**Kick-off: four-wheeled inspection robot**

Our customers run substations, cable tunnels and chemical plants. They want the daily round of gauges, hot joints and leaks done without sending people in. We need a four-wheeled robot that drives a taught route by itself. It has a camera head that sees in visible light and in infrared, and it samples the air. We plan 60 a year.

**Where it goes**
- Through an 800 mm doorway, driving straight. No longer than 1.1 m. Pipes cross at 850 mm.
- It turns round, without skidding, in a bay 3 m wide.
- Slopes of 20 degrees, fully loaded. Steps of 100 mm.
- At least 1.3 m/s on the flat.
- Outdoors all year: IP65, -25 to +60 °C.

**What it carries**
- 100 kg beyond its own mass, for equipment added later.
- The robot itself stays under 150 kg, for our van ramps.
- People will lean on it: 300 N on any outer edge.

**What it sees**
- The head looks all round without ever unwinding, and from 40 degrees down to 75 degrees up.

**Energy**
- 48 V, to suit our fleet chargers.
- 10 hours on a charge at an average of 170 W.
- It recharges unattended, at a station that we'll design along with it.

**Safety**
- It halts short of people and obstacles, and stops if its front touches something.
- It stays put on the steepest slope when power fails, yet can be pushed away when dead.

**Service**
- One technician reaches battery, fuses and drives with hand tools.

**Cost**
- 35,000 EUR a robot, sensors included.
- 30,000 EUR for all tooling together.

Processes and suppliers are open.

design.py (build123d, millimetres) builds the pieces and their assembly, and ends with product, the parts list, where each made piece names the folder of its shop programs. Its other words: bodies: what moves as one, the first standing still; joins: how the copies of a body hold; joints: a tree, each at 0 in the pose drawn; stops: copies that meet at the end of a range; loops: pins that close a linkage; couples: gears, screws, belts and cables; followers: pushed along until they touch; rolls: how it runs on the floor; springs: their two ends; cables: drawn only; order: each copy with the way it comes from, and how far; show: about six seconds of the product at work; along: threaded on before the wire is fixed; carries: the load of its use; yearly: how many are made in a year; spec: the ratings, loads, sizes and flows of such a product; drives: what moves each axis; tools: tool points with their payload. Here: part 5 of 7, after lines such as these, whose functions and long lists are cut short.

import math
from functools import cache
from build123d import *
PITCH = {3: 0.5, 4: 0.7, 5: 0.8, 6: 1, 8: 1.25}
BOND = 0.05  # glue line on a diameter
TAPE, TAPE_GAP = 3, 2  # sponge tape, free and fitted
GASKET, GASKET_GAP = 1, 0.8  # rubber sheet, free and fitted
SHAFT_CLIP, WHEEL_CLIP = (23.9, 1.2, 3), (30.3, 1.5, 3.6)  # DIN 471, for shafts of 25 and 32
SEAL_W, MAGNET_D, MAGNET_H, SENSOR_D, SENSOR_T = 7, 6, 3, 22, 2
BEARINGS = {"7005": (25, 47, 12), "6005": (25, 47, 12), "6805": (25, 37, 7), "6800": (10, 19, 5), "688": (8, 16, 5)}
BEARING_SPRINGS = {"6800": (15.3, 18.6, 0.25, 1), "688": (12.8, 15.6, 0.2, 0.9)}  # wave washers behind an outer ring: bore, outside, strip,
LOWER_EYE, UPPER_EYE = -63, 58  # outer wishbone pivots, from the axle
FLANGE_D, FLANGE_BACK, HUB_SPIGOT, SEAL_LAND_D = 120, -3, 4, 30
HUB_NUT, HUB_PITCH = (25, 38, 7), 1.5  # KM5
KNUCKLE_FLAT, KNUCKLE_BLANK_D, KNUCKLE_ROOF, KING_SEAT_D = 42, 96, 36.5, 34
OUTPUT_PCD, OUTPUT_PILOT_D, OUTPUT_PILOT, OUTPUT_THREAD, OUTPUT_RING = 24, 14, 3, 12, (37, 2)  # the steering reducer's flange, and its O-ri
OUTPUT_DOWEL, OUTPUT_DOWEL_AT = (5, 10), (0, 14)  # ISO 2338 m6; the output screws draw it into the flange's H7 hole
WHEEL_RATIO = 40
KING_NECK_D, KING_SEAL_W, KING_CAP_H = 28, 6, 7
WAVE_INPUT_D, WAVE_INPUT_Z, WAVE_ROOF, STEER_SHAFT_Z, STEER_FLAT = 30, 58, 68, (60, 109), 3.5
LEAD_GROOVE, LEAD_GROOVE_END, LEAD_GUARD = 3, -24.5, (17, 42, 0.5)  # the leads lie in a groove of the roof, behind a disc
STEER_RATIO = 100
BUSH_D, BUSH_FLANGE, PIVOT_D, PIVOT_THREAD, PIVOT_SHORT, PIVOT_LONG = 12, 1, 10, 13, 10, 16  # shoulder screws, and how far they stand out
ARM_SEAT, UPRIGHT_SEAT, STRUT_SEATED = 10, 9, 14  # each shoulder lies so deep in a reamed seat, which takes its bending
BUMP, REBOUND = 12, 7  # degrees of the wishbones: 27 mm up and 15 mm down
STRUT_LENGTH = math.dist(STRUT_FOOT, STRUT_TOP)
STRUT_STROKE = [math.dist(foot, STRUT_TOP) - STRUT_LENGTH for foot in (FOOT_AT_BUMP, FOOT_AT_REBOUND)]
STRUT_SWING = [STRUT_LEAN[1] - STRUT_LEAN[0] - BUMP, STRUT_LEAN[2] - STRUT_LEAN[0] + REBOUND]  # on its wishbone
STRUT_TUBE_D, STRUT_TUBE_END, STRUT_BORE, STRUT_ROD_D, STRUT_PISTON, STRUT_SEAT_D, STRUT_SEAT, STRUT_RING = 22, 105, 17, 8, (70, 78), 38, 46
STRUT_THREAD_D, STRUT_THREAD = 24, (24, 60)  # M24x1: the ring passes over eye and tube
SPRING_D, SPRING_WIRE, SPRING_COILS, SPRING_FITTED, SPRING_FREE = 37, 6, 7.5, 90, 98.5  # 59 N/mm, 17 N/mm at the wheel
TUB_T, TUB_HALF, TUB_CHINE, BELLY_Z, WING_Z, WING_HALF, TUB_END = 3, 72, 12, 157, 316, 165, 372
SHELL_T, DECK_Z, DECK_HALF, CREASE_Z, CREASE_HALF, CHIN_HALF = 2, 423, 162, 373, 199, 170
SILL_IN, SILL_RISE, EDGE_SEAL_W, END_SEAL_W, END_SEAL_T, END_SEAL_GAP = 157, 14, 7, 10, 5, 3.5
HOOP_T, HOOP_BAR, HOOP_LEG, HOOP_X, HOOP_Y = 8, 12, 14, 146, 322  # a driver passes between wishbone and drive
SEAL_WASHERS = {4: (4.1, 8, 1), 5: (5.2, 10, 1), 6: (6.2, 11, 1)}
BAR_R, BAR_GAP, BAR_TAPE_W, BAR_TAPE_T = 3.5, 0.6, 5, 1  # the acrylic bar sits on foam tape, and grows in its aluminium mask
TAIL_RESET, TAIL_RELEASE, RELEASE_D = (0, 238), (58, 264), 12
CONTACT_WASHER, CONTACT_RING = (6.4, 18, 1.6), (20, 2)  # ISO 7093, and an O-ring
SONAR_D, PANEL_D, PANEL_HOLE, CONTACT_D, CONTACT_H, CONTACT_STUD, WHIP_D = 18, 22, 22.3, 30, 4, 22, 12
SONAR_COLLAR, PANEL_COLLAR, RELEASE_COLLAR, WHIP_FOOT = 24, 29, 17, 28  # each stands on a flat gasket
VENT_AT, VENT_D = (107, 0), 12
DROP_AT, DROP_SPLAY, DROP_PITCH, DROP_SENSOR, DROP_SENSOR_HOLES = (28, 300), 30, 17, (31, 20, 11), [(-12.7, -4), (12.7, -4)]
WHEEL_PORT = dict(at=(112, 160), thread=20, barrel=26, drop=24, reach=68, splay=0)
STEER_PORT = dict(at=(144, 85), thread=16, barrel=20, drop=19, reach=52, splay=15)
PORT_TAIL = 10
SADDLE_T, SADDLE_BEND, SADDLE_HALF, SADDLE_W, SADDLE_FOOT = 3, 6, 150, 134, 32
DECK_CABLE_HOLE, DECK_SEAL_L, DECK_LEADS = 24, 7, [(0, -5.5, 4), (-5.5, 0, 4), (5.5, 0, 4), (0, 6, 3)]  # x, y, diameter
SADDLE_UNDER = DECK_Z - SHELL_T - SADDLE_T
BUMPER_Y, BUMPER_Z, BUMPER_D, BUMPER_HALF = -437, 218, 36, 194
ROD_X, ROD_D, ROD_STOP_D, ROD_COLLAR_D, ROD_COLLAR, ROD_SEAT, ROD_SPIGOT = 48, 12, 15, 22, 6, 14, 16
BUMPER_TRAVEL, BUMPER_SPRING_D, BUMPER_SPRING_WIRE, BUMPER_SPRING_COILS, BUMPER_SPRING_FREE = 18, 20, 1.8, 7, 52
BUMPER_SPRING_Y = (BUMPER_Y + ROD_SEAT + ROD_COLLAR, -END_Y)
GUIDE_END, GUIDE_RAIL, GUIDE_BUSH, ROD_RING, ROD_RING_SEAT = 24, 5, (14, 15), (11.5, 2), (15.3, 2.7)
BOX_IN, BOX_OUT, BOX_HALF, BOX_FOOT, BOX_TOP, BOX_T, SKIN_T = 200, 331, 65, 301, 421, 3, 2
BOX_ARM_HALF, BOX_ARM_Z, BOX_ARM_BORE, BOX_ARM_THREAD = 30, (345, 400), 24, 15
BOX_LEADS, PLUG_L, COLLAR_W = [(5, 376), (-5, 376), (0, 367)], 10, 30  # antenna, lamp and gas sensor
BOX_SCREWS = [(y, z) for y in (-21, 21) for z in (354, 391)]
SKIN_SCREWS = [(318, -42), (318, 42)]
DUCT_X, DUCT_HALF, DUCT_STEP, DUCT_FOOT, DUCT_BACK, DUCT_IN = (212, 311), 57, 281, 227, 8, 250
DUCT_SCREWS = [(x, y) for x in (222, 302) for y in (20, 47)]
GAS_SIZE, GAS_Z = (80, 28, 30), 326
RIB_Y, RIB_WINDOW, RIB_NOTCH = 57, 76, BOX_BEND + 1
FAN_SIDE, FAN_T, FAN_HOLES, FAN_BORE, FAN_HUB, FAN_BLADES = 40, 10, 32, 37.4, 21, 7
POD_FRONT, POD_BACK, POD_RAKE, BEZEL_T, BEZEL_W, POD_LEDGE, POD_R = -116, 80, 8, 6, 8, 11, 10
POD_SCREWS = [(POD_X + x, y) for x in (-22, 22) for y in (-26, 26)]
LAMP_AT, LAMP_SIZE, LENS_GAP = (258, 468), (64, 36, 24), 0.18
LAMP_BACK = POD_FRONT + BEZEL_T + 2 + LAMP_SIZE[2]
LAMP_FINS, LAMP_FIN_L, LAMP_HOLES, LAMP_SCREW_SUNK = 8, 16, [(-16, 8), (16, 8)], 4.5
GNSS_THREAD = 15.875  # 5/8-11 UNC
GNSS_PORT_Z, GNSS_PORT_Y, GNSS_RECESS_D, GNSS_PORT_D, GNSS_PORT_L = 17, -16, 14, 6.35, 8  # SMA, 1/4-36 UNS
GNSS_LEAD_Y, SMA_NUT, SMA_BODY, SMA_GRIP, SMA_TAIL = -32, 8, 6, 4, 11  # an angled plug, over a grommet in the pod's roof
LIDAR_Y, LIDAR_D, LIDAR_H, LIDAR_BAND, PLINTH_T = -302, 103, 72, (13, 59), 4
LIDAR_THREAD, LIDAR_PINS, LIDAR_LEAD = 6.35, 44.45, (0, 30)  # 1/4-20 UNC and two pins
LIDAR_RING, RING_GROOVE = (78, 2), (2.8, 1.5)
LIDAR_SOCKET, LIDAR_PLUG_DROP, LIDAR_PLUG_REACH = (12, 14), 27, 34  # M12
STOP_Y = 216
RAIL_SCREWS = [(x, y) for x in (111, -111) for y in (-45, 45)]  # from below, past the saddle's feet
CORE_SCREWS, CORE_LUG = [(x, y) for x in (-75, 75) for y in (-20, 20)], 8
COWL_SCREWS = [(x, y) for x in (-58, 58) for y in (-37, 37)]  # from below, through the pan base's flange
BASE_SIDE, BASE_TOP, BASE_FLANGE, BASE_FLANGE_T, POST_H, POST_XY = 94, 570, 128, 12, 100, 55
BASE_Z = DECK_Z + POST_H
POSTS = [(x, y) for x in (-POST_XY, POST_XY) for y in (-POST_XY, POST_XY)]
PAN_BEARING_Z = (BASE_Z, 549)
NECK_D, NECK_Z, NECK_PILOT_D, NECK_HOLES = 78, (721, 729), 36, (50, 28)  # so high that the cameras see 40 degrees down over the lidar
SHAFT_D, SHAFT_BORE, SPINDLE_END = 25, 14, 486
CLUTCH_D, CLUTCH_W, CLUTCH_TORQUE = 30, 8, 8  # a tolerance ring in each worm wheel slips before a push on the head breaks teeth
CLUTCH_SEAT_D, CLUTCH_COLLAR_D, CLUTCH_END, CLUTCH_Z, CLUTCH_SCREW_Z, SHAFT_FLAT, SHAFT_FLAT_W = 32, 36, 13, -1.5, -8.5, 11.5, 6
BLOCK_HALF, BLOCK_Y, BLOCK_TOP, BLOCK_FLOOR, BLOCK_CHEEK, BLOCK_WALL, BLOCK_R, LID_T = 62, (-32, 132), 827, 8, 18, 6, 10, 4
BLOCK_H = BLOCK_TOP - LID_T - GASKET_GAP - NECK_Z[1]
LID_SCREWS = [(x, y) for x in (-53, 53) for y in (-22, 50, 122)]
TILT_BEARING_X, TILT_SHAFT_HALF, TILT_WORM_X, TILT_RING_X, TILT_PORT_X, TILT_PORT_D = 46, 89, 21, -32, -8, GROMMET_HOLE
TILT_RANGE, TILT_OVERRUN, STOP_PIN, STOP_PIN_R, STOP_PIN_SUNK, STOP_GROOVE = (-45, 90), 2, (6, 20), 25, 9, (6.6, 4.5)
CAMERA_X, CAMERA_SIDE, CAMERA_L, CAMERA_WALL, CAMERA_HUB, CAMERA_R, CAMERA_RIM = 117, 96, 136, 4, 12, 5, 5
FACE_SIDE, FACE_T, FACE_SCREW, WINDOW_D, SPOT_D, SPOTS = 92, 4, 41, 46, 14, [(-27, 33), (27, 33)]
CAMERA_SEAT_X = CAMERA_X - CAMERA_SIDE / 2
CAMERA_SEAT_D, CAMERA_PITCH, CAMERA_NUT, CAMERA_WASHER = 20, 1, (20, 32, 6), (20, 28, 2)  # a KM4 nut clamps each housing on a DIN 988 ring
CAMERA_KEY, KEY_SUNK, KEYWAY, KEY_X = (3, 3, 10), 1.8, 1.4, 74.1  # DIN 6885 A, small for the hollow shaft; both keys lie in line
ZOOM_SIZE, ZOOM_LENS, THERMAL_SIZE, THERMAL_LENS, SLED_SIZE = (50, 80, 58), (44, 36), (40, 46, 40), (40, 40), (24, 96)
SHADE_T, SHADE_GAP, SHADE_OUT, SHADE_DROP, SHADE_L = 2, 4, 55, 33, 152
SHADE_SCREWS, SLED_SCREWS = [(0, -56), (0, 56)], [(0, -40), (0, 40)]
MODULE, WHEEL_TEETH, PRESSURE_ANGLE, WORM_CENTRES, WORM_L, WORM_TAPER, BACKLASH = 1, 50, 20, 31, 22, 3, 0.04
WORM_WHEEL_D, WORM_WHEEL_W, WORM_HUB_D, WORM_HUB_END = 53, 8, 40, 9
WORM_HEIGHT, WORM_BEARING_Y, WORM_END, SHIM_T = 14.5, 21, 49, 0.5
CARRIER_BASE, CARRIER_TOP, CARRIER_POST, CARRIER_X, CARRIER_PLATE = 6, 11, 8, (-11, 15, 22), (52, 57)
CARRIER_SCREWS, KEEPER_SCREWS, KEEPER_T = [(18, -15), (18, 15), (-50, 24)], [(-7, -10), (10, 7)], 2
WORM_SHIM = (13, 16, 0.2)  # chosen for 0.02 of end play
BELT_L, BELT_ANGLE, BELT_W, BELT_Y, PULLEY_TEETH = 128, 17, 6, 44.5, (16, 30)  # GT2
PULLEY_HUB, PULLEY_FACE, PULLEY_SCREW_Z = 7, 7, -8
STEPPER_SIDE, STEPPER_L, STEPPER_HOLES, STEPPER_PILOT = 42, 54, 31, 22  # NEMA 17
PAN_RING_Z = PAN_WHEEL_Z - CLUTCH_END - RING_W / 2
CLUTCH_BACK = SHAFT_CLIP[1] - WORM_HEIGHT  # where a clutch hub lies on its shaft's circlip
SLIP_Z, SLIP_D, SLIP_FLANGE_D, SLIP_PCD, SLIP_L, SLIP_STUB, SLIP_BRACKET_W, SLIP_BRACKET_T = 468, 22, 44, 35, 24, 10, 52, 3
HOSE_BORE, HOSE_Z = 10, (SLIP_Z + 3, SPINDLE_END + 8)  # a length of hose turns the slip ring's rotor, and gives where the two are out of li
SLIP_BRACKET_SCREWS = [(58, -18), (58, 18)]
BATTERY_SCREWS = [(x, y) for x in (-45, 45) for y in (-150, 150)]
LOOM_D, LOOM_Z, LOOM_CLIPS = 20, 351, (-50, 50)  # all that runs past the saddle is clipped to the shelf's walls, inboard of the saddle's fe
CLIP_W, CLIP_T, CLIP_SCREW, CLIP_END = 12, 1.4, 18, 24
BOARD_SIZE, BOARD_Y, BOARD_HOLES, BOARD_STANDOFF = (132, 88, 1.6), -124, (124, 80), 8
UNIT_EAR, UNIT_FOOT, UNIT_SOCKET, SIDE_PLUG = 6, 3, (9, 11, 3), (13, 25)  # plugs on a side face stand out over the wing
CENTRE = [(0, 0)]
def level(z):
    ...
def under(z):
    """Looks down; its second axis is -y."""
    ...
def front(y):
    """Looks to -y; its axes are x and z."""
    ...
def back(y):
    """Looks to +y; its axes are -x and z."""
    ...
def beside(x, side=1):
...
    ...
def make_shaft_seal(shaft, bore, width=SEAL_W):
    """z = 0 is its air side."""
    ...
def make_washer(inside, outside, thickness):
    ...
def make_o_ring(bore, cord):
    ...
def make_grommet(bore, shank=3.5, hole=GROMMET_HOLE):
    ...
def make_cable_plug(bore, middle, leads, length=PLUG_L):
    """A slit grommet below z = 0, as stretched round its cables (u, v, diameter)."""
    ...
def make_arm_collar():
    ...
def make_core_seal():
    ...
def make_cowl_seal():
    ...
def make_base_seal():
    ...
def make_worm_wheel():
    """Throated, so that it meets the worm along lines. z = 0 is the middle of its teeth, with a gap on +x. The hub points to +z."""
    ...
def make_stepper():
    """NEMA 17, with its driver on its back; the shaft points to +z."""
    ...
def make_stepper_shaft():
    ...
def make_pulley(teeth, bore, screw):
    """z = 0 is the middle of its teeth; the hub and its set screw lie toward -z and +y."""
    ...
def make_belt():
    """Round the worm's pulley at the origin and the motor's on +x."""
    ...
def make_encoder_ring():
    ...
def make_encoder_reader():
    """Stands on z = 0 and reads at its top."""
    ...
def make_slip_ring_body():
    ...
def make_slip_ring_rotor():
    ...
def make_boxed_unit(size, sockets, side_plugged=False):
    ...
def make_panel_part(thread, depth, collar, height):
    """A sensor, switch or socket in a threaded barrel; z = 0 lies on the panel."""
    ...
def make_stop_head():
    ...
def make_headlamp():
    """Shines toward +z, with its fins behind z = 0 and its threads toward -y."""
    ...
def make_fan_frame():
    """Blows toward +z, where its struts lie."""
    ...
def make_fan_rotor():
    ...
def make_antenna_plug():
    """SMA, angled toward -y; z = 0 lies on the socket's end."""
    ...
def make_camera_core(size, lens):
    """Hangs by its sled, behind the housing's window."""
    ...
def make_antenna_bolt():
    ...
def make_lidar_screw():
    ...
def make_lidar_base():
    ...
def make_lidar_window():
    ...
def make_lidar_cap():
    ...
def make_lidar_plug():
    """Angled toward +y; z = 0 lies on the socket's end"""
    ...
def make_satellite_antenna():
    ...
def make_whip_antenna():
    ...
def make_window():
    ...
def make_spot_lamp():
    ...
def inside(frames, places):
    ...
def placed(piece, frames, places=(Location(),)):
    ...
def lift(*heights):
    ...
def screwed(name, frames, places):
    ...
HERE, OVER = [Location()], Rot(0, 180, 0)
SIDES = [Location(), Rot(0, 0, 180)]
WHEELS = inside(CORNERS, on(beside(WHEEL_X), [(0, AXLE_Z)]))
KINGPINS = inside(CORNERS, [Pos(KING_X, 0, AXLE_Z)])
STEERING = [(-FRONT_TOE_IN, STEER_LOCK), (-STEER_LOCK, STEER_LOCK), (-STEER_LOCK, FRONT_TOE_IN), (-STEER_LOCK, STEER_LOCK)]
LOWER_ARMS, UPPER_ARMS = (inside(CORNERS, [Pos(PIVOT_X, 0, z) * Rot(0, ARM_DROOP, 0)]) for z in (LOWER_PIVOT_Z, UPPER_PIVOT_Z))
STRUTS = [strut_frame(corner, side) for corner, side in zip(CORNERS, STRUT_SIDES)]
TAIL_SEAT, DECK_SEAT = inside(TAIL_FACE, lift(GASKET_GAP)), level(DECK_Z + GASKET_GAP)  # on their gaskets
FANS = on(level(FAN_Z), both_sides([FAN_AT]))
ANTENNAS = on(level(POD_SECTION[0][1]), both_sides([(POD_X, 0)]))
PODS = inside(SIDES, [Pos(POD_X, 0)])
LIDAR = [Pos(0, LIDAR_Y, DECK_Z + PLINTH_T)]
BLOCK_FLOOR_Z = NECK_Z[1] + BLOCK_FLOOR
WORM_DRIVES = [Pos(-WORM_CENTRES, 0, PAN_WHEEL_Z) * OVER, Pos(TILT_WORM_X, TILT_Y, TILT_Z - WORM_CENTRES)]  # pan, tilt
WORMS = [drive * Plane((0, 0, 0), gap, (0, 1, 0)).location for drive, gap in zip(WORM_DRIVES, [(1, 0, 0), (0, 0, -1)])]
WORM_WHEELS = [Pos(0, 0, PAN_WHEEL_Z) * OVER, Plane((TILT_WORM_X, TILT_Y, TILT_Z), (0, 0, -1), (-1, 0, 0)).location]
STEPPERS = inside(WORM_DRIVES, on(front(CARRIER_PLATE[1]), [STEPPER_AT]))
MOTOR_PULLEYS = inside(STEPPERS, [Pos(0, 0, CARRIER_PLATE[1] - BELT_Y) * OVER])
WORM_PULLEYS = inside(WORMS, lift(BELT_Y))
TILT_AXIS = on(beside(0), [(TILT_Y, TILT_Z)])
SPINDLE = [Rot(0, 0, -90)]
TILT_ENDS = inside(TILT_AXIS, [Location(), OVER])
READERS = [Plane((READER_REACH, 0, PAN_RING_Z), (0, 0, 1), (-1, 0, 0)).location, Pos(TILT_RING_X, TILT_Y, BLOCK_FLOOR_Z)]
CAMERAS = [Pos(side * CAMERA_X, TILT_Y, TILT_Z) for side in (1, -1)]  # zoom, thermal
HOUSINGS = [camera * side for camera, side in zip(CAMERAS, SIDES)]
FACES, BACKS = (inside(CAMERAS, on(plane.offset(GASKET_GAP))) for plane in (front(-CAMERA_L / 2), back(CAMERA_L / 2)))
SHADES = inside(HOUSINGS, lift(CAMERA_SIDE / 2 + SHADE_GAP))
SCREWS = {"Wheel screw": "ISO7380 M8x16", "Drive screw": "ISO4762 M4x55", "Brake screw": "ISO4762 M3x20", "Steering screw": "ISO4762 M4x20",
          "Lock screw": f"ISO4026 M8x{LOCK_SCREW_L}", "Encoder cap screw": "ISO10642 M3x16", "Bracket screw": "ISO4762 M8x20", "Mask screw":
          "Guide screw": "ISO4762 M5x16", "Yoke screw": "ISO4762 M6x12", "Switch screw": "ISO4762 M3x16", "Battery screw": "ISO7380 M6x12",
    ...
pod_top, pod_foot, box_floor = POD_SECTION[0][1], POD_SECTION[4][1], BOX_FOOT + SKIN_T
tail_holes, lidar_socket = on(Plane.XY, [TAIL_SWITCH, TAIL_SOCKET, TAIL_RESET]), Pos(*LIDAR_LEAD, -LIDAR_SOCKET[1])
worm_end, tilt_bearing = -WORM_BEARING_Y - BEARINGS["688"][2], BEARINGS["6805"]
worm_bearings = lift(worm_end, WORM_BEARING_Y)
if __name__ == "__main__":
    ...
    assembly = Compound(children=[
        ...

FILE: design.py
        # hull shell and deck
        *placed(make_hull_shell(), HERE),  # Hull shell
        *placed(make_shell_rib(), [Pos(0, end * (TUB_END + END_SEAL_W / 2)) for end in (-1, 1)], SIDES),  # Shell rib
        *placed(make_shell_sill(), SIDES),  # Shell sill
        *placed(make_shell_hoop(), SIDES, [Pos(0, -HOOP_Y)]),  # Shell hoop
        *placed(make_washer(*SEAL_WASHERS[4]), on(under(WING_Z), HOOP_SCREWS)),  # Hoop washer
        *screwed("Hoop screw", HERE, on(under(WING_Z - SEAL_WASHERS[4][2]), HOOP_SCREWS)),  # Hoop screw
        *placed(make_cable_plug(DECK_CABLE_HOLE, (0, 0), DECK_LEADS, DECK_SEAL_L), lift(SADDLE_UNDER + DECK_SEAL_L)),  # Deck seal
        *placed(make_deck_rail(), SIDES, lift(DECK_Z)),  # Deck rail
        *screwed("Rail screw", HERE, on(under(SADDLE_UNDER), RAIL_SCREWS)),  # Rail screw
        *placed(make_lidar_plinth(), LIDAR, lift(-PLINTH_T)),  # Lidar plinth

        *placed(make_o_ring(*LIDAR_RING), LIDAR, lift(LIDAR_RING[1] / 2 - RING_GROOVE[1])),  # Lidar ring
        *placed(make_pin(4, 12), LIDAR, on(level(-7), LIDAR_DOWELS)),  # Lidar dowel
        *placed(make_lidar_base(), LIDAR),  # Lidar base
        *placed(make_lidar_window(), LIDAR),  # Lidar window
        *placed(make_lidar_cap(), LIDAR),  # Lidar cap
        *placed(make_lidar_screw(), LIDAR, on(under(-PLINTH_T - SHELL_T))),  # Lidar screw
        *placed(make_lidar_plug(), LIDAR, [lidar_socket]),  # Lidar plug
        *placed(make_washer(WHIP_D, WHIP_FOOT, GASKET), on(level(DECK_Z), WHIPS)),  # Whip gasket
        *placed(make_whip_antenna(), on(DECK_SEAT, WHIPS)),  # Whip antenna
        *placed(make_nut(WHIP_D, 15, 2.5), on(under(DECK_Z - SHELL_T), flipped(WHIPS))),  # Whip nut
        *placed(make_panel_part(PANEL_D, 47, 29.5, 11), on(DECK_SEAT, [(0, STOP_Y)])),  # Stop button
        *placed(make_stop_head(), on(DECK_SEAT, [(0, STOP_Y)])),  # Stop button head
        # side boxes and pods
        *placed(make_box_arm(), SIDES),  # Box arm
        *screwed("Arm screw", SIDES, on(beside(SADDLE_HALF - SADDLE_T, -1), BOX_SCREWS)),  # Arm screw
        *placed(make_cable_plug(BOX_ARM_BORE, (0, sum(BOX_ARM_Z) / 2), [(*lead, 3) for lead in BOX_LEADS]), SIDES, on(beside(BOX_IN))),  # Arm seal
        *placed(make_arm_collar(), SIDES),  # Arm collar
        *placed(make_box_frame(), SIDES),  # Box frame
        *placed(make_box_rib(), SIDES, [Pos(0, end * (RIB_Y + BOX_T / 2)) for end in (-1, 1)]),  # Box rib
        *placed(make_clinch_nut(4), SIDES, on(level(box_floor + BOX_T), FRAME_NUTS) + on(beside(BOX_IN, -1), GAS_SCREWS)),  # Frame nut
        *screwed("Box screw", SIDES, on(beside(BOX_IN + BOX_T), BOX_SCREWS)),  # Box screw
        *placed(make_boxed_unit(GAS_SIZE, 3), SIDES, on(beside(BOX_IN + BOX_T), [(0, GAS_Z)])),  # Gas sensor
        *screwed("Gas sensor screw", SIDES, on(beside(BOX_IN + BOX_T + UNIT_FOOT), GAS_SCREWS)),  # Gas sensor screw
        *placed(make_box_skin(), SIDES),  # Box skin
        *screwed("Skin screw", SIDES, on(under(BOX_FOOT), SKIN_SCREWS)),  # Skin screw
        *placed(make_left_duct(), HERE),  # Left duct
        *placed(make_right_duct(), HERE),  # Right duct
        *placed(make_insert(3, 5.7), FANS, on(Plane.XY, FAN_SCREWS)),  # Fan insert
        *placed(make_fan_frame(), FANS),  # Fan frame
        *placed(make_fan_rotor(), FANS),  # Fan rotor
        *screwed("Fan screw", FANS, on(level(FAN_T), FAN_SCREWS)),  # Fan screw
        *screwed("Duct screw", HERE, on(under(DUCT_STEP), [(side * x, -y) for side in (1, -1) for x, y in DUCT_SCREWS])),  # Duct screw
        *placed(make_pod_neck(), PODS, lift(BOX_TOP)),  # Pod neck
        *placed(make_left_pod(), HERE),  # Left pod
        *placed(make_right_pod(), HERE),  # Right pod
        *placed(make_insert(5, 9), SIDES, on(under(pod_foot), POD_SCREWS)),  # Pod insert
        *screwed("Pod screw", SIDES, on(under(BOX_TOP - BOX_T), POD_SCREWS)),  # Pod screw
        *placed(make_headlamp(), on(front(LAMP_BACK), both_sides([LAMP_AT]))),  # Headlamp
        *screwed("Lamp screw", HERE, on(under(pod_foot + LAMP_SCREW_SUNK), flipped(both_sides(LAMP_SCREWS)))),  # Lamp screw
        *placed(make_bezel(), [Pos(0, POD_FRONT + BEZEL_T / 2)], SIDES),  # Bezel
        *placed(make_lamp_lens(), [Pos(0, POD_FRONT + BEZEL_T / 2)], SIDES),  # Lamp lens
        *placed(make_satellite_antenna(), ANTENNAS),  # Satellite antenna
        *placed(make_antenna_plug(), ANTENNAS, on(front(GNSS_PORT_Y - GNSS_PORT_L), [(0, GNSS_PORT_Z)])),  # Antenna plug
        *placed(make_grommet(3.2), ANTENNAS, [Pos(0, GNSS_LEAD_Y)]),  # Pod grommet
        *placed(make_antenna_bolt(), PODS, on(under(pod_top - 6))),  # Antenna bolt
        # turret and pan drive
        *placed(make_turret_core(), HERE),  # Turret core
        *placed(make_core_seal(), lift(TAPE_GAP - TAPE)),  # Core seal
        *placed(make_cowl_seal(), HERE),  # Cowl seal
        *screwed("Core screw", HERE, on(level(DECK_Z + CORE_LUG), CORE_SCREWS)),  # Core screw
        *placed(make_insert(3, 5.7), on(under(BASE_Z + BASE_FLANGE_T), COWL_SCREWS)),  # Cowl insert
        *placed(make_cowl(), HERE),  # Cowl
        *screwed("Cowl screw", HERE, on(under(BASE_Z), COWL_SCREWS)),  # Cowl screw
        *placed(make_standoff(6, 10, POST_H, 10), on(under(BASE_Z), POSTS)),  # Head post
        *placed(make_pan_base(), lift(BASE_Z)),  # Pan base
        *placed(make_base_seal(), lift(BASE_Z + BASE_FLANGE_T)),  # Base seal
        *screwed("Base screw", HERE, on(under(SADDLE_UNDER), POSTS)),  # Base screw
        *placed(make_inner_ring("6005"), lift(*PAN_BEARING_Z)),  # Pan bearing inner ring
        *placed(make_outer_ring("6005"), lift(*PAN_BEARING_Z)),  # Pan bearing outer ring
        *placed(make_bore_circlip(47), lift(BASE_Z + BEARINGS["6005"][2]) + on(under(PAN_BEARING_Z[1]))),  # Pan circlip
        *placed(make_shaft_seal(SEAL_LAND_D, 47), on(under(BASE_TOP))),  # Pan seal
        *placed(make_pan_spindle(), SPINDLE),  # Pan spindle
        *placed(make_shaft_circlip(*SHAFT_CLIP), on(under(BASE_Z)) + inside(TILT_ENDS, on(under(TILT_BEARING_X))) + inside(TILT_AXIS, lift(TILT_WORM_X - CLUTCH_BACK))),  # Shaft circlip
        *placed(make_slip_bracket(), HERE),  # Slip ring bracket
        *screwed("Slip bracket screw", HERE, on(under(BASE_Z - SLIP_BRACKET_T), SLIP_BRACKET_SCREWS)),  # Slip bracket screw
        *placed(make_slip_ring_body(), lift(SLIP_Z)),  # Slip ring body
        *placed(make_slip_ring_rotor(), lift(SLIP_Z)),  # Slip ring rotor
        *placed(make_washer(HOSE_BORE, SHAFT_BORE - BOND, HOSE_Z[1] - HOSE_Z[0]), lift(HOSE_Z[0])),  # Slip ring hose
        *screwed("Slip ring screw", HERE, on(level(SLIP_Z + 2.5), SLIP_SCREWS)),  # Slip ring screw
        # worm drives of pan and tilt
        *placed(make_worm_carrier(), WORM_DRIVES),  # Worm carrier
        *placed(make_carrier_shim(), WORM_DRIVES[1:], lift(-WORM_HEIGHT - SHIM_T)),  # Carrier shim
        *screwed("Carrier screw", WORM_DRIVES, on(level(CARRIER_BASE - WORM_HEIGHT), CARRIER_SCREWS)),  # Carrier screw
        *placed(make_worm(), WORMS),  # Worm
        *placed(make_inner_ring("688"), WORMS, worm_bearings),  # Worm bearing inner ring
        *placed(make_outer_ring("688"), WORMS, worm_bearings),  # Worm bearing outer ring
        *placed(make_washer(*WORM_SHIM), WORMS, lift(-worm_end)),  # Worm shim
        *placed(make_keeper_plate(), WORM_DRIVES, on(front(worm_end))),  # Keeper plate
        *screwed("Keeper screw", WORM_DRIVES, on(front(worm_end - KEEPER_T), KEEPER_SCREWS)),  # Keeper screw
        *placed(make_stepper(), STEPPERS),  # Stepper
        *placed(make_stepper_shaft(), STEPPERS),  # Stepper shaft
        *screwed("Stepper screw", WORM_DRIVES, on(front(CARRIER_PLATE[0]), STEPPER_SCREWS)),  # Stepper screw
        *placed(make_pulley(PULLEY_TEETH[0], 5, 3), MOTOR_PULLEYS),  # Motor pulley
        *screwed("Motor pulley set screw", MOTOR_PULLEYS, on(back(6), [(0, PULLEY_SCREW_Z)])),  # Motor pulley set screw
        *placed(make_pulley(PULLEY_TEETH[1], 8, 4), WORM_PULLEYS),  # Worm pulley
        *screwed("Worm pulley set screw", WORM_PULLEYS, on(back(STEER_FLAT + 4), [(0, PULLEY_SCREW_Z)])),  # Worm pulley set screw
        *placed(make_belt(), WORM_DRIVES, [front(BELT_Y).location * Rot(0, 0, 180 - BELT_ANGLE)]),  # Belt
        *placed(make_worm_wheel(), WORM_WHEELS),  # Worm wheel
        *placed(make_clutch_hub(), WORM_WHEELS),  # Clutch hub
        *placed(make_clutch_ring(), WORM_WHEELS, lift(CLUTCH_Z + 0.2)),  # Clutch ring
        *placed(make_shaft_circlip(*WHEEL_CLIP), WORM_WHEELS, lift(WORM_HUB_END)),  # Clutch circlip
        *screwed("Clutch set screw", WORM_WHEELS, on(beside(-SHAFT_FLAT - 6, -1), [(0, CLUTCH_SCREW_Z)])),  # Clutch set screw
        *placed(make_encoder_ring(), lift(PAN_RING_Z) + inside(TILT_AXIS, lift(TILT_RING_X))),  # Encoder ring
        *placed(make_encoder_reader(), READERS),  # Encoder reader
        *screwed("Reader screw", READERS, on(level(4), READER_SCREWS)),  # Reader screw
        # head
        *placed(make_head_block(), lift(NECK_Z[1])),  # Head block
        *screwed("Neck screw", HERE, on(level(BLOCK_FLOOR_Z), NECK_SCREWS)),  # Neck screw
        *placed(make_lid_gasket(), lift(NECK_Z[1] + BLOCK_H)),  # Lid gasket
        *placed(make_head_lid(), lift(BLOCK_TOP - LID_T)),  # Head lid
        *screwed("Lid screw", HERE, on(level(BLOCK_TOP), LID_SCREWS)),  # Lid screw
        *placed(make_tilt_shaft(), TILT_AXIS),  # Tilt shaft
        *placed(make_grommet(8, (SHAFT_D - SHAFT_BORE) / 2), TILT_AXIS, on(front(-SHAFT_D / 2), [(0, TILT_PORT_X)])),  # Port grommet
        *placed(make_inner_ring("6805"), TILT_ENDS, lift(TILT_BEARING_X)),  # Tilt bearing inner ring
        *placed(make_outer_ring("6805"), TILT_ENDS, lift(TILT_BEARING_X)),  # Tilt bearing outer ring
        *placed(make_bore_circlip(37), TILT_ENDS, lift(TILT_BEARING_X + tilt_bearing[2])),  # Tilt circlip
        *placed(make_shaft_seal(*tilt_bearing[:2]), TILT_ENDS, on(under(BLOCK_HALF))),  # Tilt seal
        *placed(make_camera_housing(), HOUSINGS),  # Camera housing
        *placed(make_pin(*STOP_PIN), HOUSINGS, on(beside(STOP_PIN_SUNK - CAMERA_SIDE / 2, -1), [(0, -STOP_PIN_R)])),  # Tilt stop pin
        *placed(make_washer(*CAMERA_WASHER), TILT_ENDS, on(under(CAMERA_SEAT_X))),  # Camera washer
        *placed(make_key(*CAMERA_KEY), TILT_ENDS, on(back(CAMERA_SEAT_D / 2 - KEY_SUNK), [(0, KEY_X)])),  # Camera key
        *placed(make_slotted_nut(*CAMERA_NUT), TILT_ENDS, lift(CAMERA_SEAT_X + CAMERA_HUB)),  # Camera nut
        *placed(make_camera_core(ZOOM_SIZE, ZOOM_LENS), CAMERAS[:1]),  # Zoom camera
        *placed(make_camera_core(THERMAL_SIZE, THERMAL_LENS), CAMERAS[1:]),  # Thermal camera
        *screwed("Camera core screw", CAMERAS, on(level(CAMERA_SIDE / 2), SLED_SCREWS)),  # Camera core screw
        *placed(make_camera_gasket(), FACES + BACKS, lift(-GASKET_GAP)),  # Camera gasket
        *placed(make_zoom_face(), FACES[:1]),  # Zoom face
        *placed(make_thermal_face(), FACES[1:]),  # Thermal face
        *placed(make_camera_back(), BACKS),  # Camera back
        *screwed("Face screw", FACES + BACKS, on(level(FACE_T), FACE_SCREWS)),  # Face screw
        *placed(make_window(), FACES[:1], lift(FACE_T - 2)),  # Glass window
        *placed(make_window(), FACES[1:], lift(FACE_T - 2)),  # Germanium window
        *placed(make_spot_lamp(), FACES[:1], on(Plane.XY, SPOTS)),  # Spot lamp
        *placed(make_shade_pad(), SHADES, lift(-SHADE_GAP)),  # Shade pad
        *placed(make_sunshade(), SHADES),  # Sunshade
        *screwed("Shade screw", SHADES, on(level(SHADE_T), SHADE_SCREWS)),  # Shade screw
    ])


# ================================================================ pieces
SILVER, WHITE, DARK, BLACK = "#c4ccda paint", "#e4e8f0 paint", "#34373e paint", "#1b1c20 paint"
ALUMINIUM, FOLDED_ALUMINIUM, STEEL, STRONG_STEEL = "aluminium 6061-T6", "aluminium 5052-H32", "mild steel S235", "structural steel S355"
MADE = {
    ("rubber NR", "black rubber"): ["Tyre"],
    ("rubber EPDM", "black rubber"): ["Bumper sleeve", "Shade pad", "Lid gasket", "Camera gasket"],
    ("aluminium A356", WHITE): ["Rim"],
    (ALUMINIUM, WHITE): ["Hub cap", "Bumper bar", "Pan base", "Head block", "Head lid"],
    (ALUMINIUM, DARK): ["Mask", "Box arm", "Deck rail", "Zoom face", "Thermal face", "Camera back"],
    (ALUMINIUM, "black anodised aluminium"): ["Knuckle", "Motor can", "Drive cover", "Upright", "Steering can", "Encoder cap", "Upper wishbone", "Lower wishbone"],
    (ALUMINIUM, "aluminium"): ["Worm carrier", "Lidar plinth", "Bumper guide", "Front tray", "Rear tray", "Shell hoop"],
    ("aluminium 6063-T6", WHITE): ["Camera housing"],
    (FOLDED_ALUMINIUM, SILVER): ["Hull shell"],
    (FOLDED_ALUMINIUM, WHITE): ["Box skin", "Sunshade"],
    (FOLDED_ALUMINIUM, "aluminium"): ["Shell sill"],
    (STRONG_STEEL, WHITE): ["Box frame", "Box rib"],
    (STEEL, BLACK): ["Tub", "Front bulkhead", "Rear bulkhead", "Drop bracket", "Guide pin"],
    (STRONG_STEEL, BLACK): ["Corner bracket", "Strut boss"],
    (STRONG_STEEL, "zinc steel"): ["Saddle"],
    (STEEL, "zinc steel"): ["Shelf", "Bumper yoke", "Slip ring bracket", "Keeper plate"],
    ("alloy steel 42CrMo4", "zinc steel"): ["Hub"],
    ("alloy steel 42CrMo4", "nickel"): ["Bumper rod"],
    ("steel C45", "steel"): ["Worm"],
    ("stainless steel 303", "stainless steel"): ["Kingpin", "Pan spindle", "Tilt shaft", "Wheel rotor shaft", "Steering shaft", "Clutch hub"],
    ("spring steel", BLACK): ["Road spring"],
    ("stainless steel 304", "stainless steel"): ["Bumper spring", "Carrier shim", "Dock spring"],
    ("brass C360", "nickel"): ["Charge contact"],
    ("acetal (POM)", "black plastic"): ["Pod neck"],
    ("acrylic", "#f4fbff plastic"): ["Light bar", "Lamp lens"],
    ("PA12", SILVER): ["Cowl", "Left pod", "Right pod"],
    ("PA12", DARK): ["Nose plate", "Tail plate", "Left duct", "Right duct", "Bezel", "Turret core", "Shell rib"],
    ("FR4", "green plastic"): ["Control board"]}


def thread(male, d, pitch, z, spots=CENTRE):
    return [{"male": male, "d": d, "pitch": pitch, "from": [x, y, z[0]], "to": [x, y, z[1]]} for x, y in spots]


def bought(name, material, finish, grams, threads=None, **more):
    return {"bought": name, "material": material, "finish": finish, "grams": grams, **({"threads": threads} if threads else {}), **more}


def brass_nut(d, pitch, width, height, grams):
    return bought(f"hex lock nut M{d}x{pitch}, {width} across flats, {height} high", "brass", "nickel", grams, thread(False, d, pitch, (0, height)))


def pulley(teeth, bore, screw, grams):
    hole = {"male": False, "d": screw, "pitch": PITCH[screw], "from": [0, bore / 2, PULLEY_SCREW_Z], "to": [0, bore / 2 + 4, PULLEY_SCREW_Z]}
    return bought(f"GT2 pulley of {teeth} teeth for a 6 mm belt, bore {bore}, one set screw", "aluminium 6061", "aluminium", grams, [hole])


def electronics(name, grams, finish="#4a4f58 paint"):
    return bought(name, "aluminium", finish, grams)


REDUCER = f"planetary reducer 62 mm, two stages, {WHEEL_RATIO}:1, 60 N m, 120 N m peak"
WAVE = f"strain wave reducer size 20, flat, {STEER_RATIO}:1, with crossed roller bearing"
WHEEL_MOTOR_NAME = "frameless torque motor 70 x 18, bore 40, 1.25 N m, 48 V 3100 rpm winding, Hall sensors"
STEER_MOTOR_NAME = "frameless brushless motor, 60 x 10 stack, 0.5 N m, 48 V, potted, Hall sensors"
BRAKE = "slim spring-applied brake 1.2 N m, 24 V, bore 10, 56 x 18, flange"
WHEEL_BEARING = "angular contact ball bearing 7005, 25 x 47 x 12, matched back to back"
DAMPER = "coil-over damper, 171 mm open, 23 mm stroke, with inner bump stops"
STEPPER = "NEMA 17 stepper motor 0.42 N m, 24 V, D shaft 5, with CAN driver"
RING_ENCODER = "magnetic encoder ring and reader 41, bore 25, absolute 18 bit"
SLIP_RING = "capsule slip ring 22 mm, 18 ways, 2 A, with two 100 Mbit Ethernet channels"
LIDAR_NAME = "lidar, 16 lines, 103 x 72, 24 V 8 W"
STOP_BUTTON = "sealed emergency stop button, 22 mm barrel, 40 mm head, 2 NC"
FAN = "axial fan 40 x 40 x 10, 24 V 1.2 W, 11 m3/h, IP68, closed corners"
LIMIT_SWITCH = "sealed limit switch 22 x 16 x 8 with a sprung plunger, 24 V 1 A"
PIVOT_THREADS = thread(True, 8, PITCH[8], (-2.8, -PIVOT_THREAD))
SLED_THREADS = thread(False, 3, PITCH[3], [CAMERA_SIDE / 2 - CAMERA_WALL - depth for depth in (0, 8)], SLED_SCREWS)
BOUGHT = {
    **{name: {"bought": size, "finish": "blackened steel" if name in ("Wheel screw", "Clutch set screw") else "stainless steel"} for name, size in SCREWS.items()},
    "Output screw": {"bought": SCREWS["Output screw"], "material": "alloy steel 12.9", "finish": "blackened steel"},
    **{f"{name} bearing {ring} ring": {"bought": f"BEARING {size}"} for ring in ("inner", "outer")
       for name, size in (("Kingpin", 6805), ("Steering", 688), ("Generator", 688), ("Rotor", 6800), ("Sun", 6800), ("Worm", 688), ("Pan", 6005), ("Tilt", 6805))},
    **{name: {"bought": size} for name, size in {
        "Fan insert": "INSERT M3x5.7", "Plate insert": "INSERT M5x9", "Pod insert": "INSERT M5x9", "Cowl insert": "INSERT M3x5.7", "Contact nut": "ISO4032 M6",
        "Bracket pin": "ISO2338 6x8", "Steering dowel": "ISO2338 {}x{}".format(*OUTPUT_DOWEL), "Lidar dowel": "ISO2338 4x12", "Bracket nut": "ISO7040 M8", "Lock nut": "ISO4032 M8",
        "Steering magnet": "MAGNET 6x3", "Wheel magnet": "MAGNET 6x3", "Saddle nut": "CLINCH M6", "Core nut": "CLINCH M5", "Frame nut": "CLINCH M4",
        "Floor stud": "STUD M4x15", "Belly stud": "STUD M4x15", "Dock stud": "STUD M4x30", **{f"{place} nut": "ISO10511 M4" for place in ("Floor", "Belly", "Dock")},
        "Tilt stop pin": "ISO2338 {}x{}".format(*STOP_PIN), "Output ring": "ORING {}x{}".format(*OUTPUT_RING), "Contact ring": "ORING {}x{}".format(*CONTACT_RING),
        "Rod ring": "ORING {}x{}".format(*ROD_RING), "Lidar ring": "ORING {}x{}".format(*LIDAR_RING)}.items()},
    **{name: bought(f"shoulder screw 10 x {length}, M8, ISO 7379, 12.9, zinc flake coated", "alloy steel 12.9", "zinc steel", 14 + 0.6 * length, PIVOT_THREADS)
       for name, length in (("Lower pivot", PIVOT_SHORT + ARM_SEAT), ("Upper pivot", PIVOT_SHORT + ARM_SEAT), ("Upright pivot", PIVOT_LONG + UPRIGHT_SEAT),
                            ("Strut foot pivot", PIVOT_LONG + STRUT_SEATED), ("Strut top pivot", PIVOT_LONG + STRUT_SEATED))},
    **{name: bought(f"flanged plain bush 10 x 12 x {length}, flange 18, plastic", "filled pa6 with solid lubricant", "dark grey plastic", 0.08 * length)
       for name, length in (("Cheek bush", 7), ("Lower bush", 15), ("Upper bush", 15))},
    **{name: bought(f"rotary shaft seal {shaft} x {bore} x {width}, type AS, nbr", "rubber", "black rubber", grams)
       for name, shaft, bore, width, grams in (("Wheel seal", 30, 47, SEAL_W, 16), ("Pan seal", 30, 47, SEAL_W, 16), ("Tilt seal", 25, 37, SEAL_W, 9),
                                               ("Kingpin seal", KING_NECK_D, 37, KING_SEAL_W, 6))},
    "Kingpin cap": bought(f"rubber-covered end cap 37 x {KING_CAP_H}, nbr", "rubber", "black rubber", 8),
    **{name: bought(size, "spring steel", "blackened spring steel", grams, flexible=True) for name, size, grams in (
        ("Wheel circlip", "bore circlip DIN 472 47 x 1.75, groove 49.5 x 1.85", 7.5), ("Kingpin circlip", "bore circlip DIN 472 37 x 1.5, groove 39 x 1.6", 4.1),
        ("Pan circlip", "bore circlip DIN 472 47 x 1.75, groove 49.5 x 1.85", 7.5), ("Tilt circlip", "bore circlip DIN 472 37 x 1.5, groove 39 x 1.6", 4.1),
        ("Shaft circlip", "shaft circlip DIN 471 25 x 1.2, groove 23.9 x 1.3", 1.8), ("Clutch circlip", "shaft circlip DIN 471 32 x 1.5, groove 30.3 x 1.6", 3.5))},
    **{name: bought("wave spring washer for a ball bearing, {1} x {0} x {2}, {4} N".format(*BEARING_SPRINGS[bearing], newtons), "spring steel", "bright steel", grams, flexible=True)
       for name, bearing, newtons, grams in (("Sun wave washer", "6800", 25, 0.17), ("Generator wave washer", "688", 20, 0.1))},
    **{name: bought("shim ring {} x {} x {}, DIN 988".format(*size), "stainless steel 304", "stainless steel", grams)
       for name, size, grams in (("Worm shim", WORM_SHIM, 0.1), ("Camera washer", CAMERA_WASHER, 4.7))},
    "Camera key": bought("parallel key DIN6885 A {} x {} x {}".format(*CAMERA_KEY), "stainless steel 316", "stainless steel", 0.7),
    "Camera nut": bought("bearing lock nut KM4, M20x1, self-locking", "steel", "zinc steel", 19, thread(False, CAMERA_SEAT_D, CAMERA_PITCH, (0, CAMERA_NUT[2]))),
    "Worm wheel": bought(f"throated worm wheel, module {MODULE}, {WHEEL_TEETH} teeth, one start, right hand, centres {WORM_CENTRES}, bore {CLUTCH_SEAT_D} H7", "phosphor bronze", "bronze", 100),
    "Lead guard": bought("polyester insulating washer {} x {} x {}".format(*LEAD_GUARD), "PET", "white plastic", 0.8),
    "Loom clip": bought(f"nylon P-clip {LOOM_D} mm, {CLIP_W} wide, M5, black", "pa6", "black plastic", 1.9),
    "Dock spacer": bought("aluminium round spacer M4 x 20, plain, outside 8", "aluminium", "aluminium", 1.9),
    "Dock washer": bought("large or penny washer M4, 16 x 1.2, zinc steel", "steel", "zinc steel", 1.8),
    "Contact lug": bought("tube cable lug M6, angled 90 degrees, to 6 mm2", "copper, tinned", "tin", 2.5),
    "Contact lock washer": bought("spring lock washer M6, DIN 127 B", "spring steel", "zinc steel", 0.9),
    "Antenna plug": bought("angled SMA crimp plug for 3 mm coaxial cable, IP67", "brass", "nickel", 5, thread(False, GNSS_PORT_D, 0.706, (-SMA_GRIP, 0))),
    "Wheel connector nut": brass_nut(WHEEL_PORT["thread"], 1.5, 24, 3, 5), "Steering connector nut": brass_nut(STEER_PORT["thread"], 1.5, 19, 2.8, 3),
    **{name: bought(f"{kind} hybrid connector: angled panel socket M{port['thread']}x1.5 with O-ring, and its keyed plug, {amps} A, IP67", "zinc", "black plastic", grams,
                    thread(True, port["thread"], 1.5, (0, -PORT_TAIL)))
       for name, kind, port, amps, grams in (("Wheel connector", "M23", WHEEL_PORT, 30, 130), ("Steering connector", "M17", STEER_PORT, 9, 65))},
    "Release nut": brass_nut(RELEASE_D, 1, 15, 2.5, 2), "Sonar nut": brass_nut(SONAR_D, 1, 24, 4, 8), "Panel nut": brass_nut(PANEL_D, 1, 26, 2.5, 4),
    "Whip nut": brass_nut(WHIP_D, 1, 15, 2.5, 2), "Vent nut": brass_nut(VENT_D, 1.5, 15, 2.5, 2),
    "Vent plug": bought("membrane vent plug M12x1.5 with O-ring, IP67", "pa6", "black plastic", 3, thread(True, VENT_D, 1.5, (0, -10))),
    **{name: bought(f"sealing washer for M{size}, steel with a bonded rubber lip", "steel", "zinc steel", grams) for name, size, grams in (("Sealing washer", 6, 0.5), ("Plate washer", 5, 0.4), ("Hoop washer", 4, 0.3))},
    "Clutch ring": bought(f"tolerance ring for a {CLUTCH_SEAT_D} mm bore and a {CLUTCH_D} x {CLUTCH_W} groove, slipping at {CLUTCH_TORQUE} N m", "spring steel", "stainless steel", 2.5, flexible=True),
    "Slip ring hose": bought(f"silicone hose {HOSE_BORE} x {SHAFT_BORE}", "silicone", "white plastic", 2),
    **{f"{name} gasket": bought(f"flat EPDM gasket {bore} x {outside} x {GASKET}", "rubber EPDM", "black rubber", 0.3)
       for name, bore, outside in (("Sonar", SONAR_D, SONAR_COLLAR), ("Panel", PANEL_D, PANEL_COLLAR), ("Release", RELEASE_D, RELEASE_COLLAR), ("Whip", WHIP_D, WHIP_FOOT))},
    "Guide bush": bought("PTFE-lined plain bush 12 x 14 x 15, bronze-backed", "bronze", "bronze", 4.7),
    "Contact washer": bought("large washer M6, 6.4 x 18 x 1.6, ISO 7093", "stainless steel 304", "stainless steel", 2.8),

    **{name: bought(kind, "rubber EPDM", "black rubber", grams) for name, kind, grams in (
        ("Belly grommet", "sealing grommet for a 12 mm hole and a 3 mm cable", 1), ("Drive grommet", "strain relief grommet for a 14 mm hole and a 9 mm cable", 1),
        ("Strip grommet", "sealing grommet for a 12 mm hole and a 2.5 mm cable", 1), ("Port grommet", "rubber cable grommet for a 12 mm hole, bore 8", 1),
        ("Cap grommet", "slide-in grommet for a 9 mm notch and a 6.5 mm cable", 0.5), ("Arm seal", "slit sealing grommet for a 24 mm bore and three cables", 6),
        ("Deck seal", "slit sealing grommet for a 24 mm bore and four cables", 4))},
    "Pod grommet": bought("sealing grommet for a 12 mm hole and a 3 mm cable, grey", "rubber EPDM", "grey rubber", 1),
    **{name: bought(f"self-adhesive closed-cell EPDM foam tape {size}", "foam", "black rubber", grams) for name, size, grams in (
        ("Edge seal", "7 x 3", 2), ("End seal", "10 x 5", 4), ("Tail seal", "3 x 3", 1), ("Arm collar", "30 x 3", 3), ("Core seal", "3 x 3", 1), ("Cowl seal", "3 x 3", 1), ("Base seal", "4 x 3", 1))},
    "Light bar tape": bought(f"double-sided closed-cell foam bonding tape {BAR_TAPE_W} x {BAR_TAPE_T}, white, for outdoor use", "foam", "white plastic", 3),
    "Head post": bought("male-female hexagon standoff M6 x 100 + 10, 10 across flats", "stainless steel 303", "stainless steel", 68,
                        thread(True, 6, 1, (0, -10)) + thread(False, 6, 1, (POST_H, POST_H - 12))),
    "Board standoff": bought("brass board pillar M3 x 8, with a stud of 6", "brass", "brass", 1.8,
                             thread(True, 3, 0.5, (0, -6)) + thread(False, 3, 0.5, (BOARD_STANDOFF, 2))),
    "Damper body": bought(DAMPER, "aluminium", "black anodised aluminium", 130, thread(True, STRUT_THREAD_D, 1, STRUT_THREAD)),
    "Damper rod": bought(DAMPER, "steel", "steel", 110),
    "Preload ring": bought(f"spring preload ring M{STRUT_THREAD_D}x1", "aluminium", "black anodised aluminium", 14, thread(False, STRUT_THREAD_D, 1, (STRUT_SEAT - STRUT_RING, STRUT_SEAT))),
    "Wheel bearing inner ring": bought(WHEEL_BEARING, "bearing steel 100Cr6", "steel", 30), "Wheel bearing outer ring": bought(WHEEL_BEARING, "bearing steel 100Cr6", "steel", 50),
    "Hub nut": bought("bearing lock nut KM5, M25x1.5, self-locking", "steel", "steel", 28, thread(False, 25, HUB_PITCH, (0, HUB_NUT[2]))),
    "Reducer housing": bought(REDUCER, "steel", "zinc steel", 750), "Reducer carrier": bought(REDUCER, "steel", "steel", 160), "Reducer sun": bought(REDUCER, "steel", "steel", 15),
    "Wheel stator": bought(WHEEL_MOTOR_NAME, "laminated silicon steel, copper", "copper", 273), "Wheel rotor": bought(WHEEL_MOTOR_NAME, "steel ring with neodymium magnets", "nickel", 112),
    "Brake body": bought(BRAKE, "steel", "zinc steel", 210), "Brake disc": bought(BRAKE, "steel", "blackened steel", 22),
    "Strain wave housing": bought(WAVE, "steel", "zinc steel", 400), "Wave generator": bought(WAVE, "steel", "steel", 70),
    "Strain wave output": bought(WAVE, "steel", "zinc steel", 190, thread(False, 5, PITCH[5], (KNUCKLE_FLAT, KNUCKLE_FLAT + OUTPUT_THREAD), OUTPUT_SCREWS)),
    "Steering stator": bought(STEER_MOTOR_NAME, "laminated silicon steel, copper", "copper", 140), "Steering rotor": bought(STEER_MOTOR_NAME, "steel ring with neodymium magnets", "nickel", 54),
    "Wheel encoder": bought("on-axis magnetic encoder module 22 mm, 14 bit", "FR4", "green plastic", 2),
    "Steering encoder": bought("on-axis magnetic encoder module 22 mm, multi-turn absolute", "FR4", "green plastic", 2),
    "Stepper": bought(STEPPER, "aluminium, steel", "black paint", 340, thread(False, 3, 0.5, (0, -4.5), grid(STEPPER_HOLES, STEPPER_HOLES))),
    "Stepper shaft": bought(STEPPER, "steel", "steel", 7),
    "Motor pulley": pulley(PULLEY_TEETH[0], 5, 3, 3.5), "Worm pulley": pulley(PULLEY_TEETH[1], 8, 4, 8.4),
    "Belt": bought(f"timing belt GT2, 2 mm pitch, 6 wide, endless, {BELT_L} long", "rubber", "black rubber", 1, flexible=True),
    "Encoder ring": bought(RING_ENCODER, "steel", "blackened steel", 50), "Encoder reader": bought(RING_ENCODER, "zinc", "zinc", 22),
    "Slip ring body": bought(SLIP_RING, "PBT", "black plastic", 25), "Slip ring rotor": bought(SLIP_RING, "PBT", "black plastic", 8),
    "Battery": bought("lithium iron phosphate battery 48 V 40 Ah, with protection board, CAN gauge, thermistors, heater and two grips", "steel", "#27406b paint", 18000,
                      thread(False, 6, 1, (BELLY_Z + TUB_T, BELLY_Z + TUB_T + 14), BATTERY_SCREWS)),
    "Servo drive": electronics("two-axis servo drive 48 V, 12 A a channel, 25 A peak, CAN, with safe torque off, safe direction and 24 V brake output", 280),
    "Computer": electronics("fanless computer 24 V 35 W with four Ethernet ports", 1000),
    "Contactor": electronics("DC contactor 48 V 100 A, 24 V coil, with mirror contact, return bar and two outlets", 300, "black plastic"),
    "Main fuse": electronics("fuse block 58 V, 50 A, 15 A and 3 A", 80, "black plastic"),
    "Precharge relay": electronics("precharge relay 58 V with a 22 ohm resistor, 24 V coil", 60, "black plastic"),
    "Dock socket": bought("docking connector, socket half, with 5 A, coaxial and Ethernet modules", "PBT", "grey plastic", 150),
    "Dock plug": bought("docking connector, floating plug half, with 5 A, coaxial and Ethernet modules", "PBT", "grey plastic", 110),
    "Converter": electronics("DC converter 48 V to 24 V, 150 W", 190),
    "Safety relay": electronics("configurable two-channel safety relay 24 V, with delayed outputs and monitored reset", 260, "yellow plastic"),
    "Inertial unit": electronics("inertial measurement unit, CAN", 35),
    "Satellite receiver": electronics("two-antenna RTK satellite receiver, powered over Ethernet", 130),
    "Radio router": electronics("radio router with Ethernet switch, 24 V 6 W", 170),
    "Gas sensor": electronics("four-gas sensor module 24 V 1 W, CAN, IP65, with fan outlet", 90, "grey plastic"),
    "Fan frame": bought(FAN, "PBT", "black plastic", 10), "Fan rotor": bought(FAN, "PBT", "dark grey plastic", 7),
    "Drop sensor": bought("laser distance switch 31 x 20 x 11, 0.1 to 1 m, 2 ms, 24 V, IP67", "PBT", "black plastic", 12, thread(False, 3, 0.5, (0, DROP_SENSOR[2]), DROP_SENSOR_HOLES)),
    "Reset button": bought("sealed push button 22 mm, 1 NO, 24 V", "brass", "nickel", 35, thread(True, PANEL_D, 1, (0, -36))),
    "Release socket": bought("capped M12 panel socket, 2 poles, 24 V 4 A", "brass", "nickel", 18, thread(True, RELEASE_D, 1, (0, -24))),
    "Sonar": bought("ultrasonic sensor M18, 24 V", "PBT", "black plastic", 25, thread(True, SONAR_D, 1, (0, -48))),
    "Key switch": bought("key switch 22 mm, 58 V 15 A", "brass", "nickel", 60, thread(True, PANEL_D, 1, (0, -42))),
    "Charging socket": bought("capped charging socket 22 mm, 3 poles, 58 V 15 A", "brass", "nickel", 45, thread(True, PANEL_D, 1, (0, -36))),
    "Stop button": bought(STOP_BUTTON, "pa6", "yellow plastic", 42, thread(True, PANEL_D, 1, (0, -47))), "Stop button head": bought(STOP_BUTTON, "pa6", "red plastic", 14),
    "Bumper switch": bought(LIMIT_SWITCH, "PBT", "black plastic", 6), "Switch plunger": bought(LIMIT_SWITCH, "stainless steel 303", "stainless steel", 0.5),
    "Light strip": bought("potted LED strip 24 V 3 W", "silicone", "white plastic", 22),
    "Headlamp": bought("sealed LED headlamp module 24 V 6 W, with finned heat sink", "aluminium", "aluminium", 105,
                       [{"male": False, "d": 4, "pitch": PITCH[4], "from": [x, -LAMP_SIZE[1] / 2, z], "to": [x, 8 - LAMP_SIZE[1] / 2, z]} for x, z in LAMP_HOLES]),
    "Spot lamp": bought("LED spot lamp 14 mm, 24 V 1 W", "aluminium", "#f4fbff plastic", 5),
    "Lidar base": bought(LIDAR_NAME, "aluminium", WHITE, 300, thread(False, LIDAR_THREAD, 1.27, (0, 9)) + thread(True, LIDAR_SOCKET[0], 1, (0, -LIDAR_SOCKET[1]), [LIDAR_LEAD])),
    "Lidar plug": bought("angled M12 Ethernet plug", "brass", "black plastic", 20, thread(False, LIDAR_SOCKET[0], 1, (0, 7))),
    "Lidar window": bought(LIDAR_NAME, "PC", "#15171c plastic", 400), "Lidar cap": bought(LIDAR_NAME, "aluminium", WHITE, 130),
    "Lidar screw": bought("button head screw 1/4-20 UNC x 1/2", "stainless steel 304", "stainless steel", 4, thread(True, LIDAR_THREAD, 1.27, (0, -12.7))),
    "Satellite antenna": bought("survey satellite antenna 146 mm, 5/8-11 foot, SMA socket", "ASA", "#e4e8f0 plastic", 400, thread(False, GNSS_THREAD, 2.309, (0, 20))
                                + [{"male": True, "d": GNSS_PORT_D, "pitch": 0.706, "from": [0, GNSS_PORT_Y, GNSS_PORT_Z], "to": [0, GNSS_PORT_Y - GNSS_PORT_L, GNSS_PORT_Z]}]),
    "Antenna bolt": bought("socket cap screw 5/8-11 UNC x 7/8", "stainless steel 304", "stainless steel", 78, thread(True, GNSS_THREAD, 2.309, (0, -22))),
    "Whip antenna": bought("whip antenna 310 mm on a spring foot, M12 stud", "steel", "black rubber", 95, thread(True, WHIP_D, 1, (0, -14))),
    "Zoom camera": bought("1080p zoom camera block, 30 x, Ethernet, 24 V 5 W", "aluminium", "black paint", 340, SLED_THREADS),
    "Thermal camera": bought("thermal camera core 640 x 480 with lens, Ethernet, 24 V 3 W", "aluminium", "black paint", 190, SLED_THREADS),
    "Glass window": bought("coated glass window 46 x 2", "glass", "#0d0e12 plastic", 8),
    "Germanium window": bought("coated germanium window 46 x 2", "glass", "#0d0e12 plastic", 18)}

# ================================================================ bodies, joints and joins
# Copies in one corner, end, side or worm drive, where there are several.
EACH = {**dict.fromkeys(["Bracket pin", "Lower bush", "Upper bush", "Lower pivot", "Upper pivot", "Keeper screw", "Encoder cap screw", "Wheel bearing inner ring",
                         "Wheel bearing outer ring", "Lock screw", "Lock nut", "Gas sensor screw", "Skin screw", "Worm bearing inner ring", "Worm bearing outer ring", "Reader screw",
                         "Camera core screw", "Shade screw", "Box rib", "Lamp screw", "Drop sensor screw", "Belly nut", "Loom clip", "Clip screw"], 2),
        **dict.fromkeys(["Brake screw", "Carrier screw"], 3),
        **dict.fromkeys(["Bracket screw", "Bracket nut", "Cheek bush", "Upright pivot", "Wheel screw", "Mask screw", "Plate insert", "Plate washer", "Plate screw", "Box screw", "Arm screw",
                         "Duct screw", "Pod insert", "Pod screw", "Stepper screw", "Face screw", "Fan insert", "Fan screw"], 4),
        **dict.fromkeys(["Steering screw", "Drive screw", "Output screw"], 6), "Frame nut": 12}
CORNER_NAMES, AXIS_NAMES = ["front left", "rear left", "front right", "rear right"], ["pan", "tilt"]


def of(k, *names):
    """The copies that belong to corner, end, side or worm drive number k."""
    return [f"{name}-{k * EACH.get(name, 1) + i + 1}" for name in names for i in range(EACH.get(name, 1))]


def every(count, *names):
    return [f"{name}-{i + 1}" for name in names for i in range(count)]


def point(place, x=0, y=0, z=0):
    return [round(value, 3) for value in (place * Pos(x, y, z)).position]


def way(place, x=0, y=0, z=1):
    return [round(value, 6) for value in (place * Pos(x, y, z)).position - place.position]


def hinge(name, base, place, axis=(0, 0, 1), moves=None, **more):
    return {"name": name, "type": "hinge", "on": base, "moves": moves or name, "at": point(place), "axis": way(place, *axis), **more}


def joined(how, pieces, *hosts):
    return [[piece, host, how] for piece in pieces for host in hosts]


def paired(how, k, *pairs):
    """Joins the copies of each first name in set k to the one copy of the second."""
    return [join for piece, host in pairs for join in joined(how, of(k, piece), *of(k, host))]


bodies, joints, loops, stops, couples, springs, drives, joins = {"chassis": ["Tub-1"]}, [], [], [], [], [], [], []
for k, corner in enumerate(CORNER_NAMES):
    lower, upper, upright, damper, rod, knuckle, steer_rotor, wheel, rotor = (f"{corner} {link}" for link in (
        "lower arm", "upper arm", "upright", "damper", "damper rod", "knuckle", "steering rotor", "wheel", "wheel rotor"))
    steering = f"{corner} steering"
    bodies |= {lower: of(k, "Lower wishbone", "Lower bush", "Lower pivot", "Strut foot pivot"),
               upper: of(k, "Upper wishbone", "Upper bush", "Upper pivot"),
               upright: of(k, "Upright", "Upright pivot", "Kingpin bearing outer ring", "Kingpin circlip", "Strain wave housing", "Steering can", "Steering stator",
                           "Steering bearing outer ring", "Generator bearing outer ring", "Encoder cap", "Cap grommet", "Steering encoder", "Encoder cap screw", "Steering screw",
                           "Kingpin seal", "Kingpin cap", "Lock screw", "Lock nut", "Lead guard", "Generator wave washer"),
               damper: of(k, "Damper body", "Preload ring", "Road spring"),
               rod: of(k, "Damper rod"),
               knuckle: of(k, "Knuckle", "Kingpin", "Kingpin bearing inner ring", "Strain wave output", "Steering dowel", "Wheel bearing outer ring", "Wheel circlip",
                           "Wheel seal", "Reducer housing", "Motor can", "Wheel stator", "Rotor bearing outer ring", "Brake body", "Brake screw", "Drive cover",
                           "Sun bearing outer ring", "Wheel encoder", "Drive grommet", "Drive screw", "Sun wave washer", "Output ring", "Output screw"),
               steer_rotor: of(k, "Steering shaft", "Steering rotor", "Wave generator", "Steering bearing inner ring", "Generator bearing inner ring", "Steering magnet"),
               wheel: of(k, "Hub", "Wheel bearing inner ring", "Hub nut", "Reducer carrier", "Rim", "Tyre", "Hub cap", "Wheel screw"),
               rotor: of(k, "Wheel rotor shaft", "Wheel rotor", "Reducer sun", "Rotor bearing inner ring", "Sun bearing inner ring", "Brake disc", "Wheel magnet")}
    rise, outward = (0, -1, 0), 1 if k < 2 else -1
    joints += [hinge(f"{corner} suspension", "chassis", LOWER_ARMS[k], rise, lower, range=[-REBOUND, BUMP]),
               hinge(upper, "chassis", UPPER_ARMS[k], rise, range=[-REBOUND, BUMP]),
               hinge(upright, lower, KINGPINS[k] * Pos(0, 0, LOWER_EYE), rise, range=[-BUMP, REBOUND]),
               hinge(damper, lower, STRUTS[k], rise, range=STRUT_SWING),
               {"name": rod, "type": "slide", "on": damper, "moves": rod, "at": point(STRUTS[k]), "axis": way(STRUTS[k]), "range": STRUT_STROKE},
               hinge(steering, upright, KINGPINS[k], moves=knuckle, range=list(STEERING[k])),
               hinge(steer_rotor, upright, KINGPINS[k]),
               hinge(wheel, knuckle, WHEELS[k], (0, 0, outward)),
               hinge(rotor, knuckle, WHEELS[k], (0, 0, outward))]
    loops += [{"between": [upper, upright], "at": point(KINGPINS[k], z=UPPER_EYE), "axis": [0, 1, 0]},
              {"between": [rod, "chassis"], "at": point(STRUTS[k], z=STRUT_LENGTH), "axis": [0, 1, 0]}]
    stops += [{"joint": joint, "at": end, "between": of(k, "Damper rod", "Damper body")}
              for joint, ends in ((f"{corner} suspension", (-REBOUND, BUMP)), (upper, (-REBOUND, BUMP)), (upright, (-BUMP, REBOUND)), (damper, STRUT_SWING)) for end in ends]
    springs += [{"copy": of(k, "Road spring")[0], "from": [damper, point(STRUTS[k], z=STRUT_SEAT)], "to": [rod, point(STRUTS[k], z=STRUT_SEAT + SPRING_FITTED)]}]
    couples += [{"follows": steer_rotor, "drive": steering, "ratio": -STEER_RATIO, "between": of(k, "Wave generator", "Strain wave output"), "unit": True},
                {"follows": rotor, "drive": wheel, "ratio": WHEEL_RATIO, "between": of(k, "Reducer sun", "Reducer carrier"), "unit": True}]
    drives += [{"joint": steering, "by": of(k, "Steering stator", "Steering rotor"), "rated": 28, "peak": 57, "speed": 90},
               {"joint": wheel, "by": of(k, "Wheel stator", "Wheel rotor"), "rated": 47, "peak": 105, "speed": 465, "brake": True}]  # the peak is that of 25 A
    joins += paired("press", k, ("Bracket pin", "Corner bracket"), ("Cheek bush", "Corner bracket"), ("Lower bush", "Lower wishbone"), ("Upper bush", "Upper wishbone"),
                    ("Kingpin", "Knuckle"), ("Kingpin bearing inner ring", "Kingpin"), ("Steering dowel", "Knuckle"),
                    ("Steering bearing inner ring", "Steering shaft"),
                    ("Wheel bearing inner ring", "Hub"), ("Wheel bearing outer ring", "Knuckle"), ("Wheel seal", "Knuckle"), ("Drive grommet", "Drive cover"),
                    ("Rotor bearing inner ring", "Wheel rotor shaft"), ("Hub cap", "Rim"),
                    ("Sun bearing inner ring", "Wheel rotor shaft"), ("Kingpin seal", "Upright"), ("Kingpin cap", "Upright"),
                    ("Generator bearing inner ring", "Steering shaft"))
    joins += paired("glue", k, ("Lead guard", "Steering can"), ("Steering stator", "Steering can"), ("Steering rotor", "Steering shaft"), ("Steering magnet", "Steering shaft"), ("Steering encoder", "Encoder cap"), ("Cap grommet", "Encoder cap"),
                    ("Wheel stator", "Motor can"), ("Wheel rotor", "Wheel rotor shaft"), ("Wheel magnet", "Wheel rotor shaft"), ("Wheel encoder", "Drive cover"))
    joins += paired("snap", k, ("Wheel circlip", "Knuckle"), ("Kingpin circlip", "Upright")) + paired("overmould", k, ("Tyre", "Rim"))
    joins += paired("weld", k, ("Strut boss", "Corner bracket"))  # a MAG fillet round it, inside the cheek

bodies["bumper"] = ["Bumper bar-1", "Bumper yoke-1", *every(3, "Bumper sleeve"), *every(2, "Bumper rod", "Yoke screw")]
joints += [{"name": "bumper", "type": "slide", "on": "chassis", "moves": "bumper", "at": [0, BUMPER_Y, BUMPER_Z], "axis": [0, 1, 0], "range": [0, BUMPER_TRAVEL]}]
stops += [{"joint": "bumper", "at": 0, "between": ["Bumper yoke-1", "Bumper guide-1"]}, {"joint": "bumper", "at": BUMPER_TRAVEL, "between": ["Bumper rod-1", "Front bulkhead-1"]}]
springs += [{"copy": f"Bumper spring-{k + 1}", "from": ["bumper", [x, BUMPER_SPRING_Y[0], BUMPER_Z]], "to": ["chassis", [x, BUMPER_SPRING_Y[1], BUMPER_Z]]}
            for k, x in enumerate((ROD_X, -ROD_X))]
followers = []
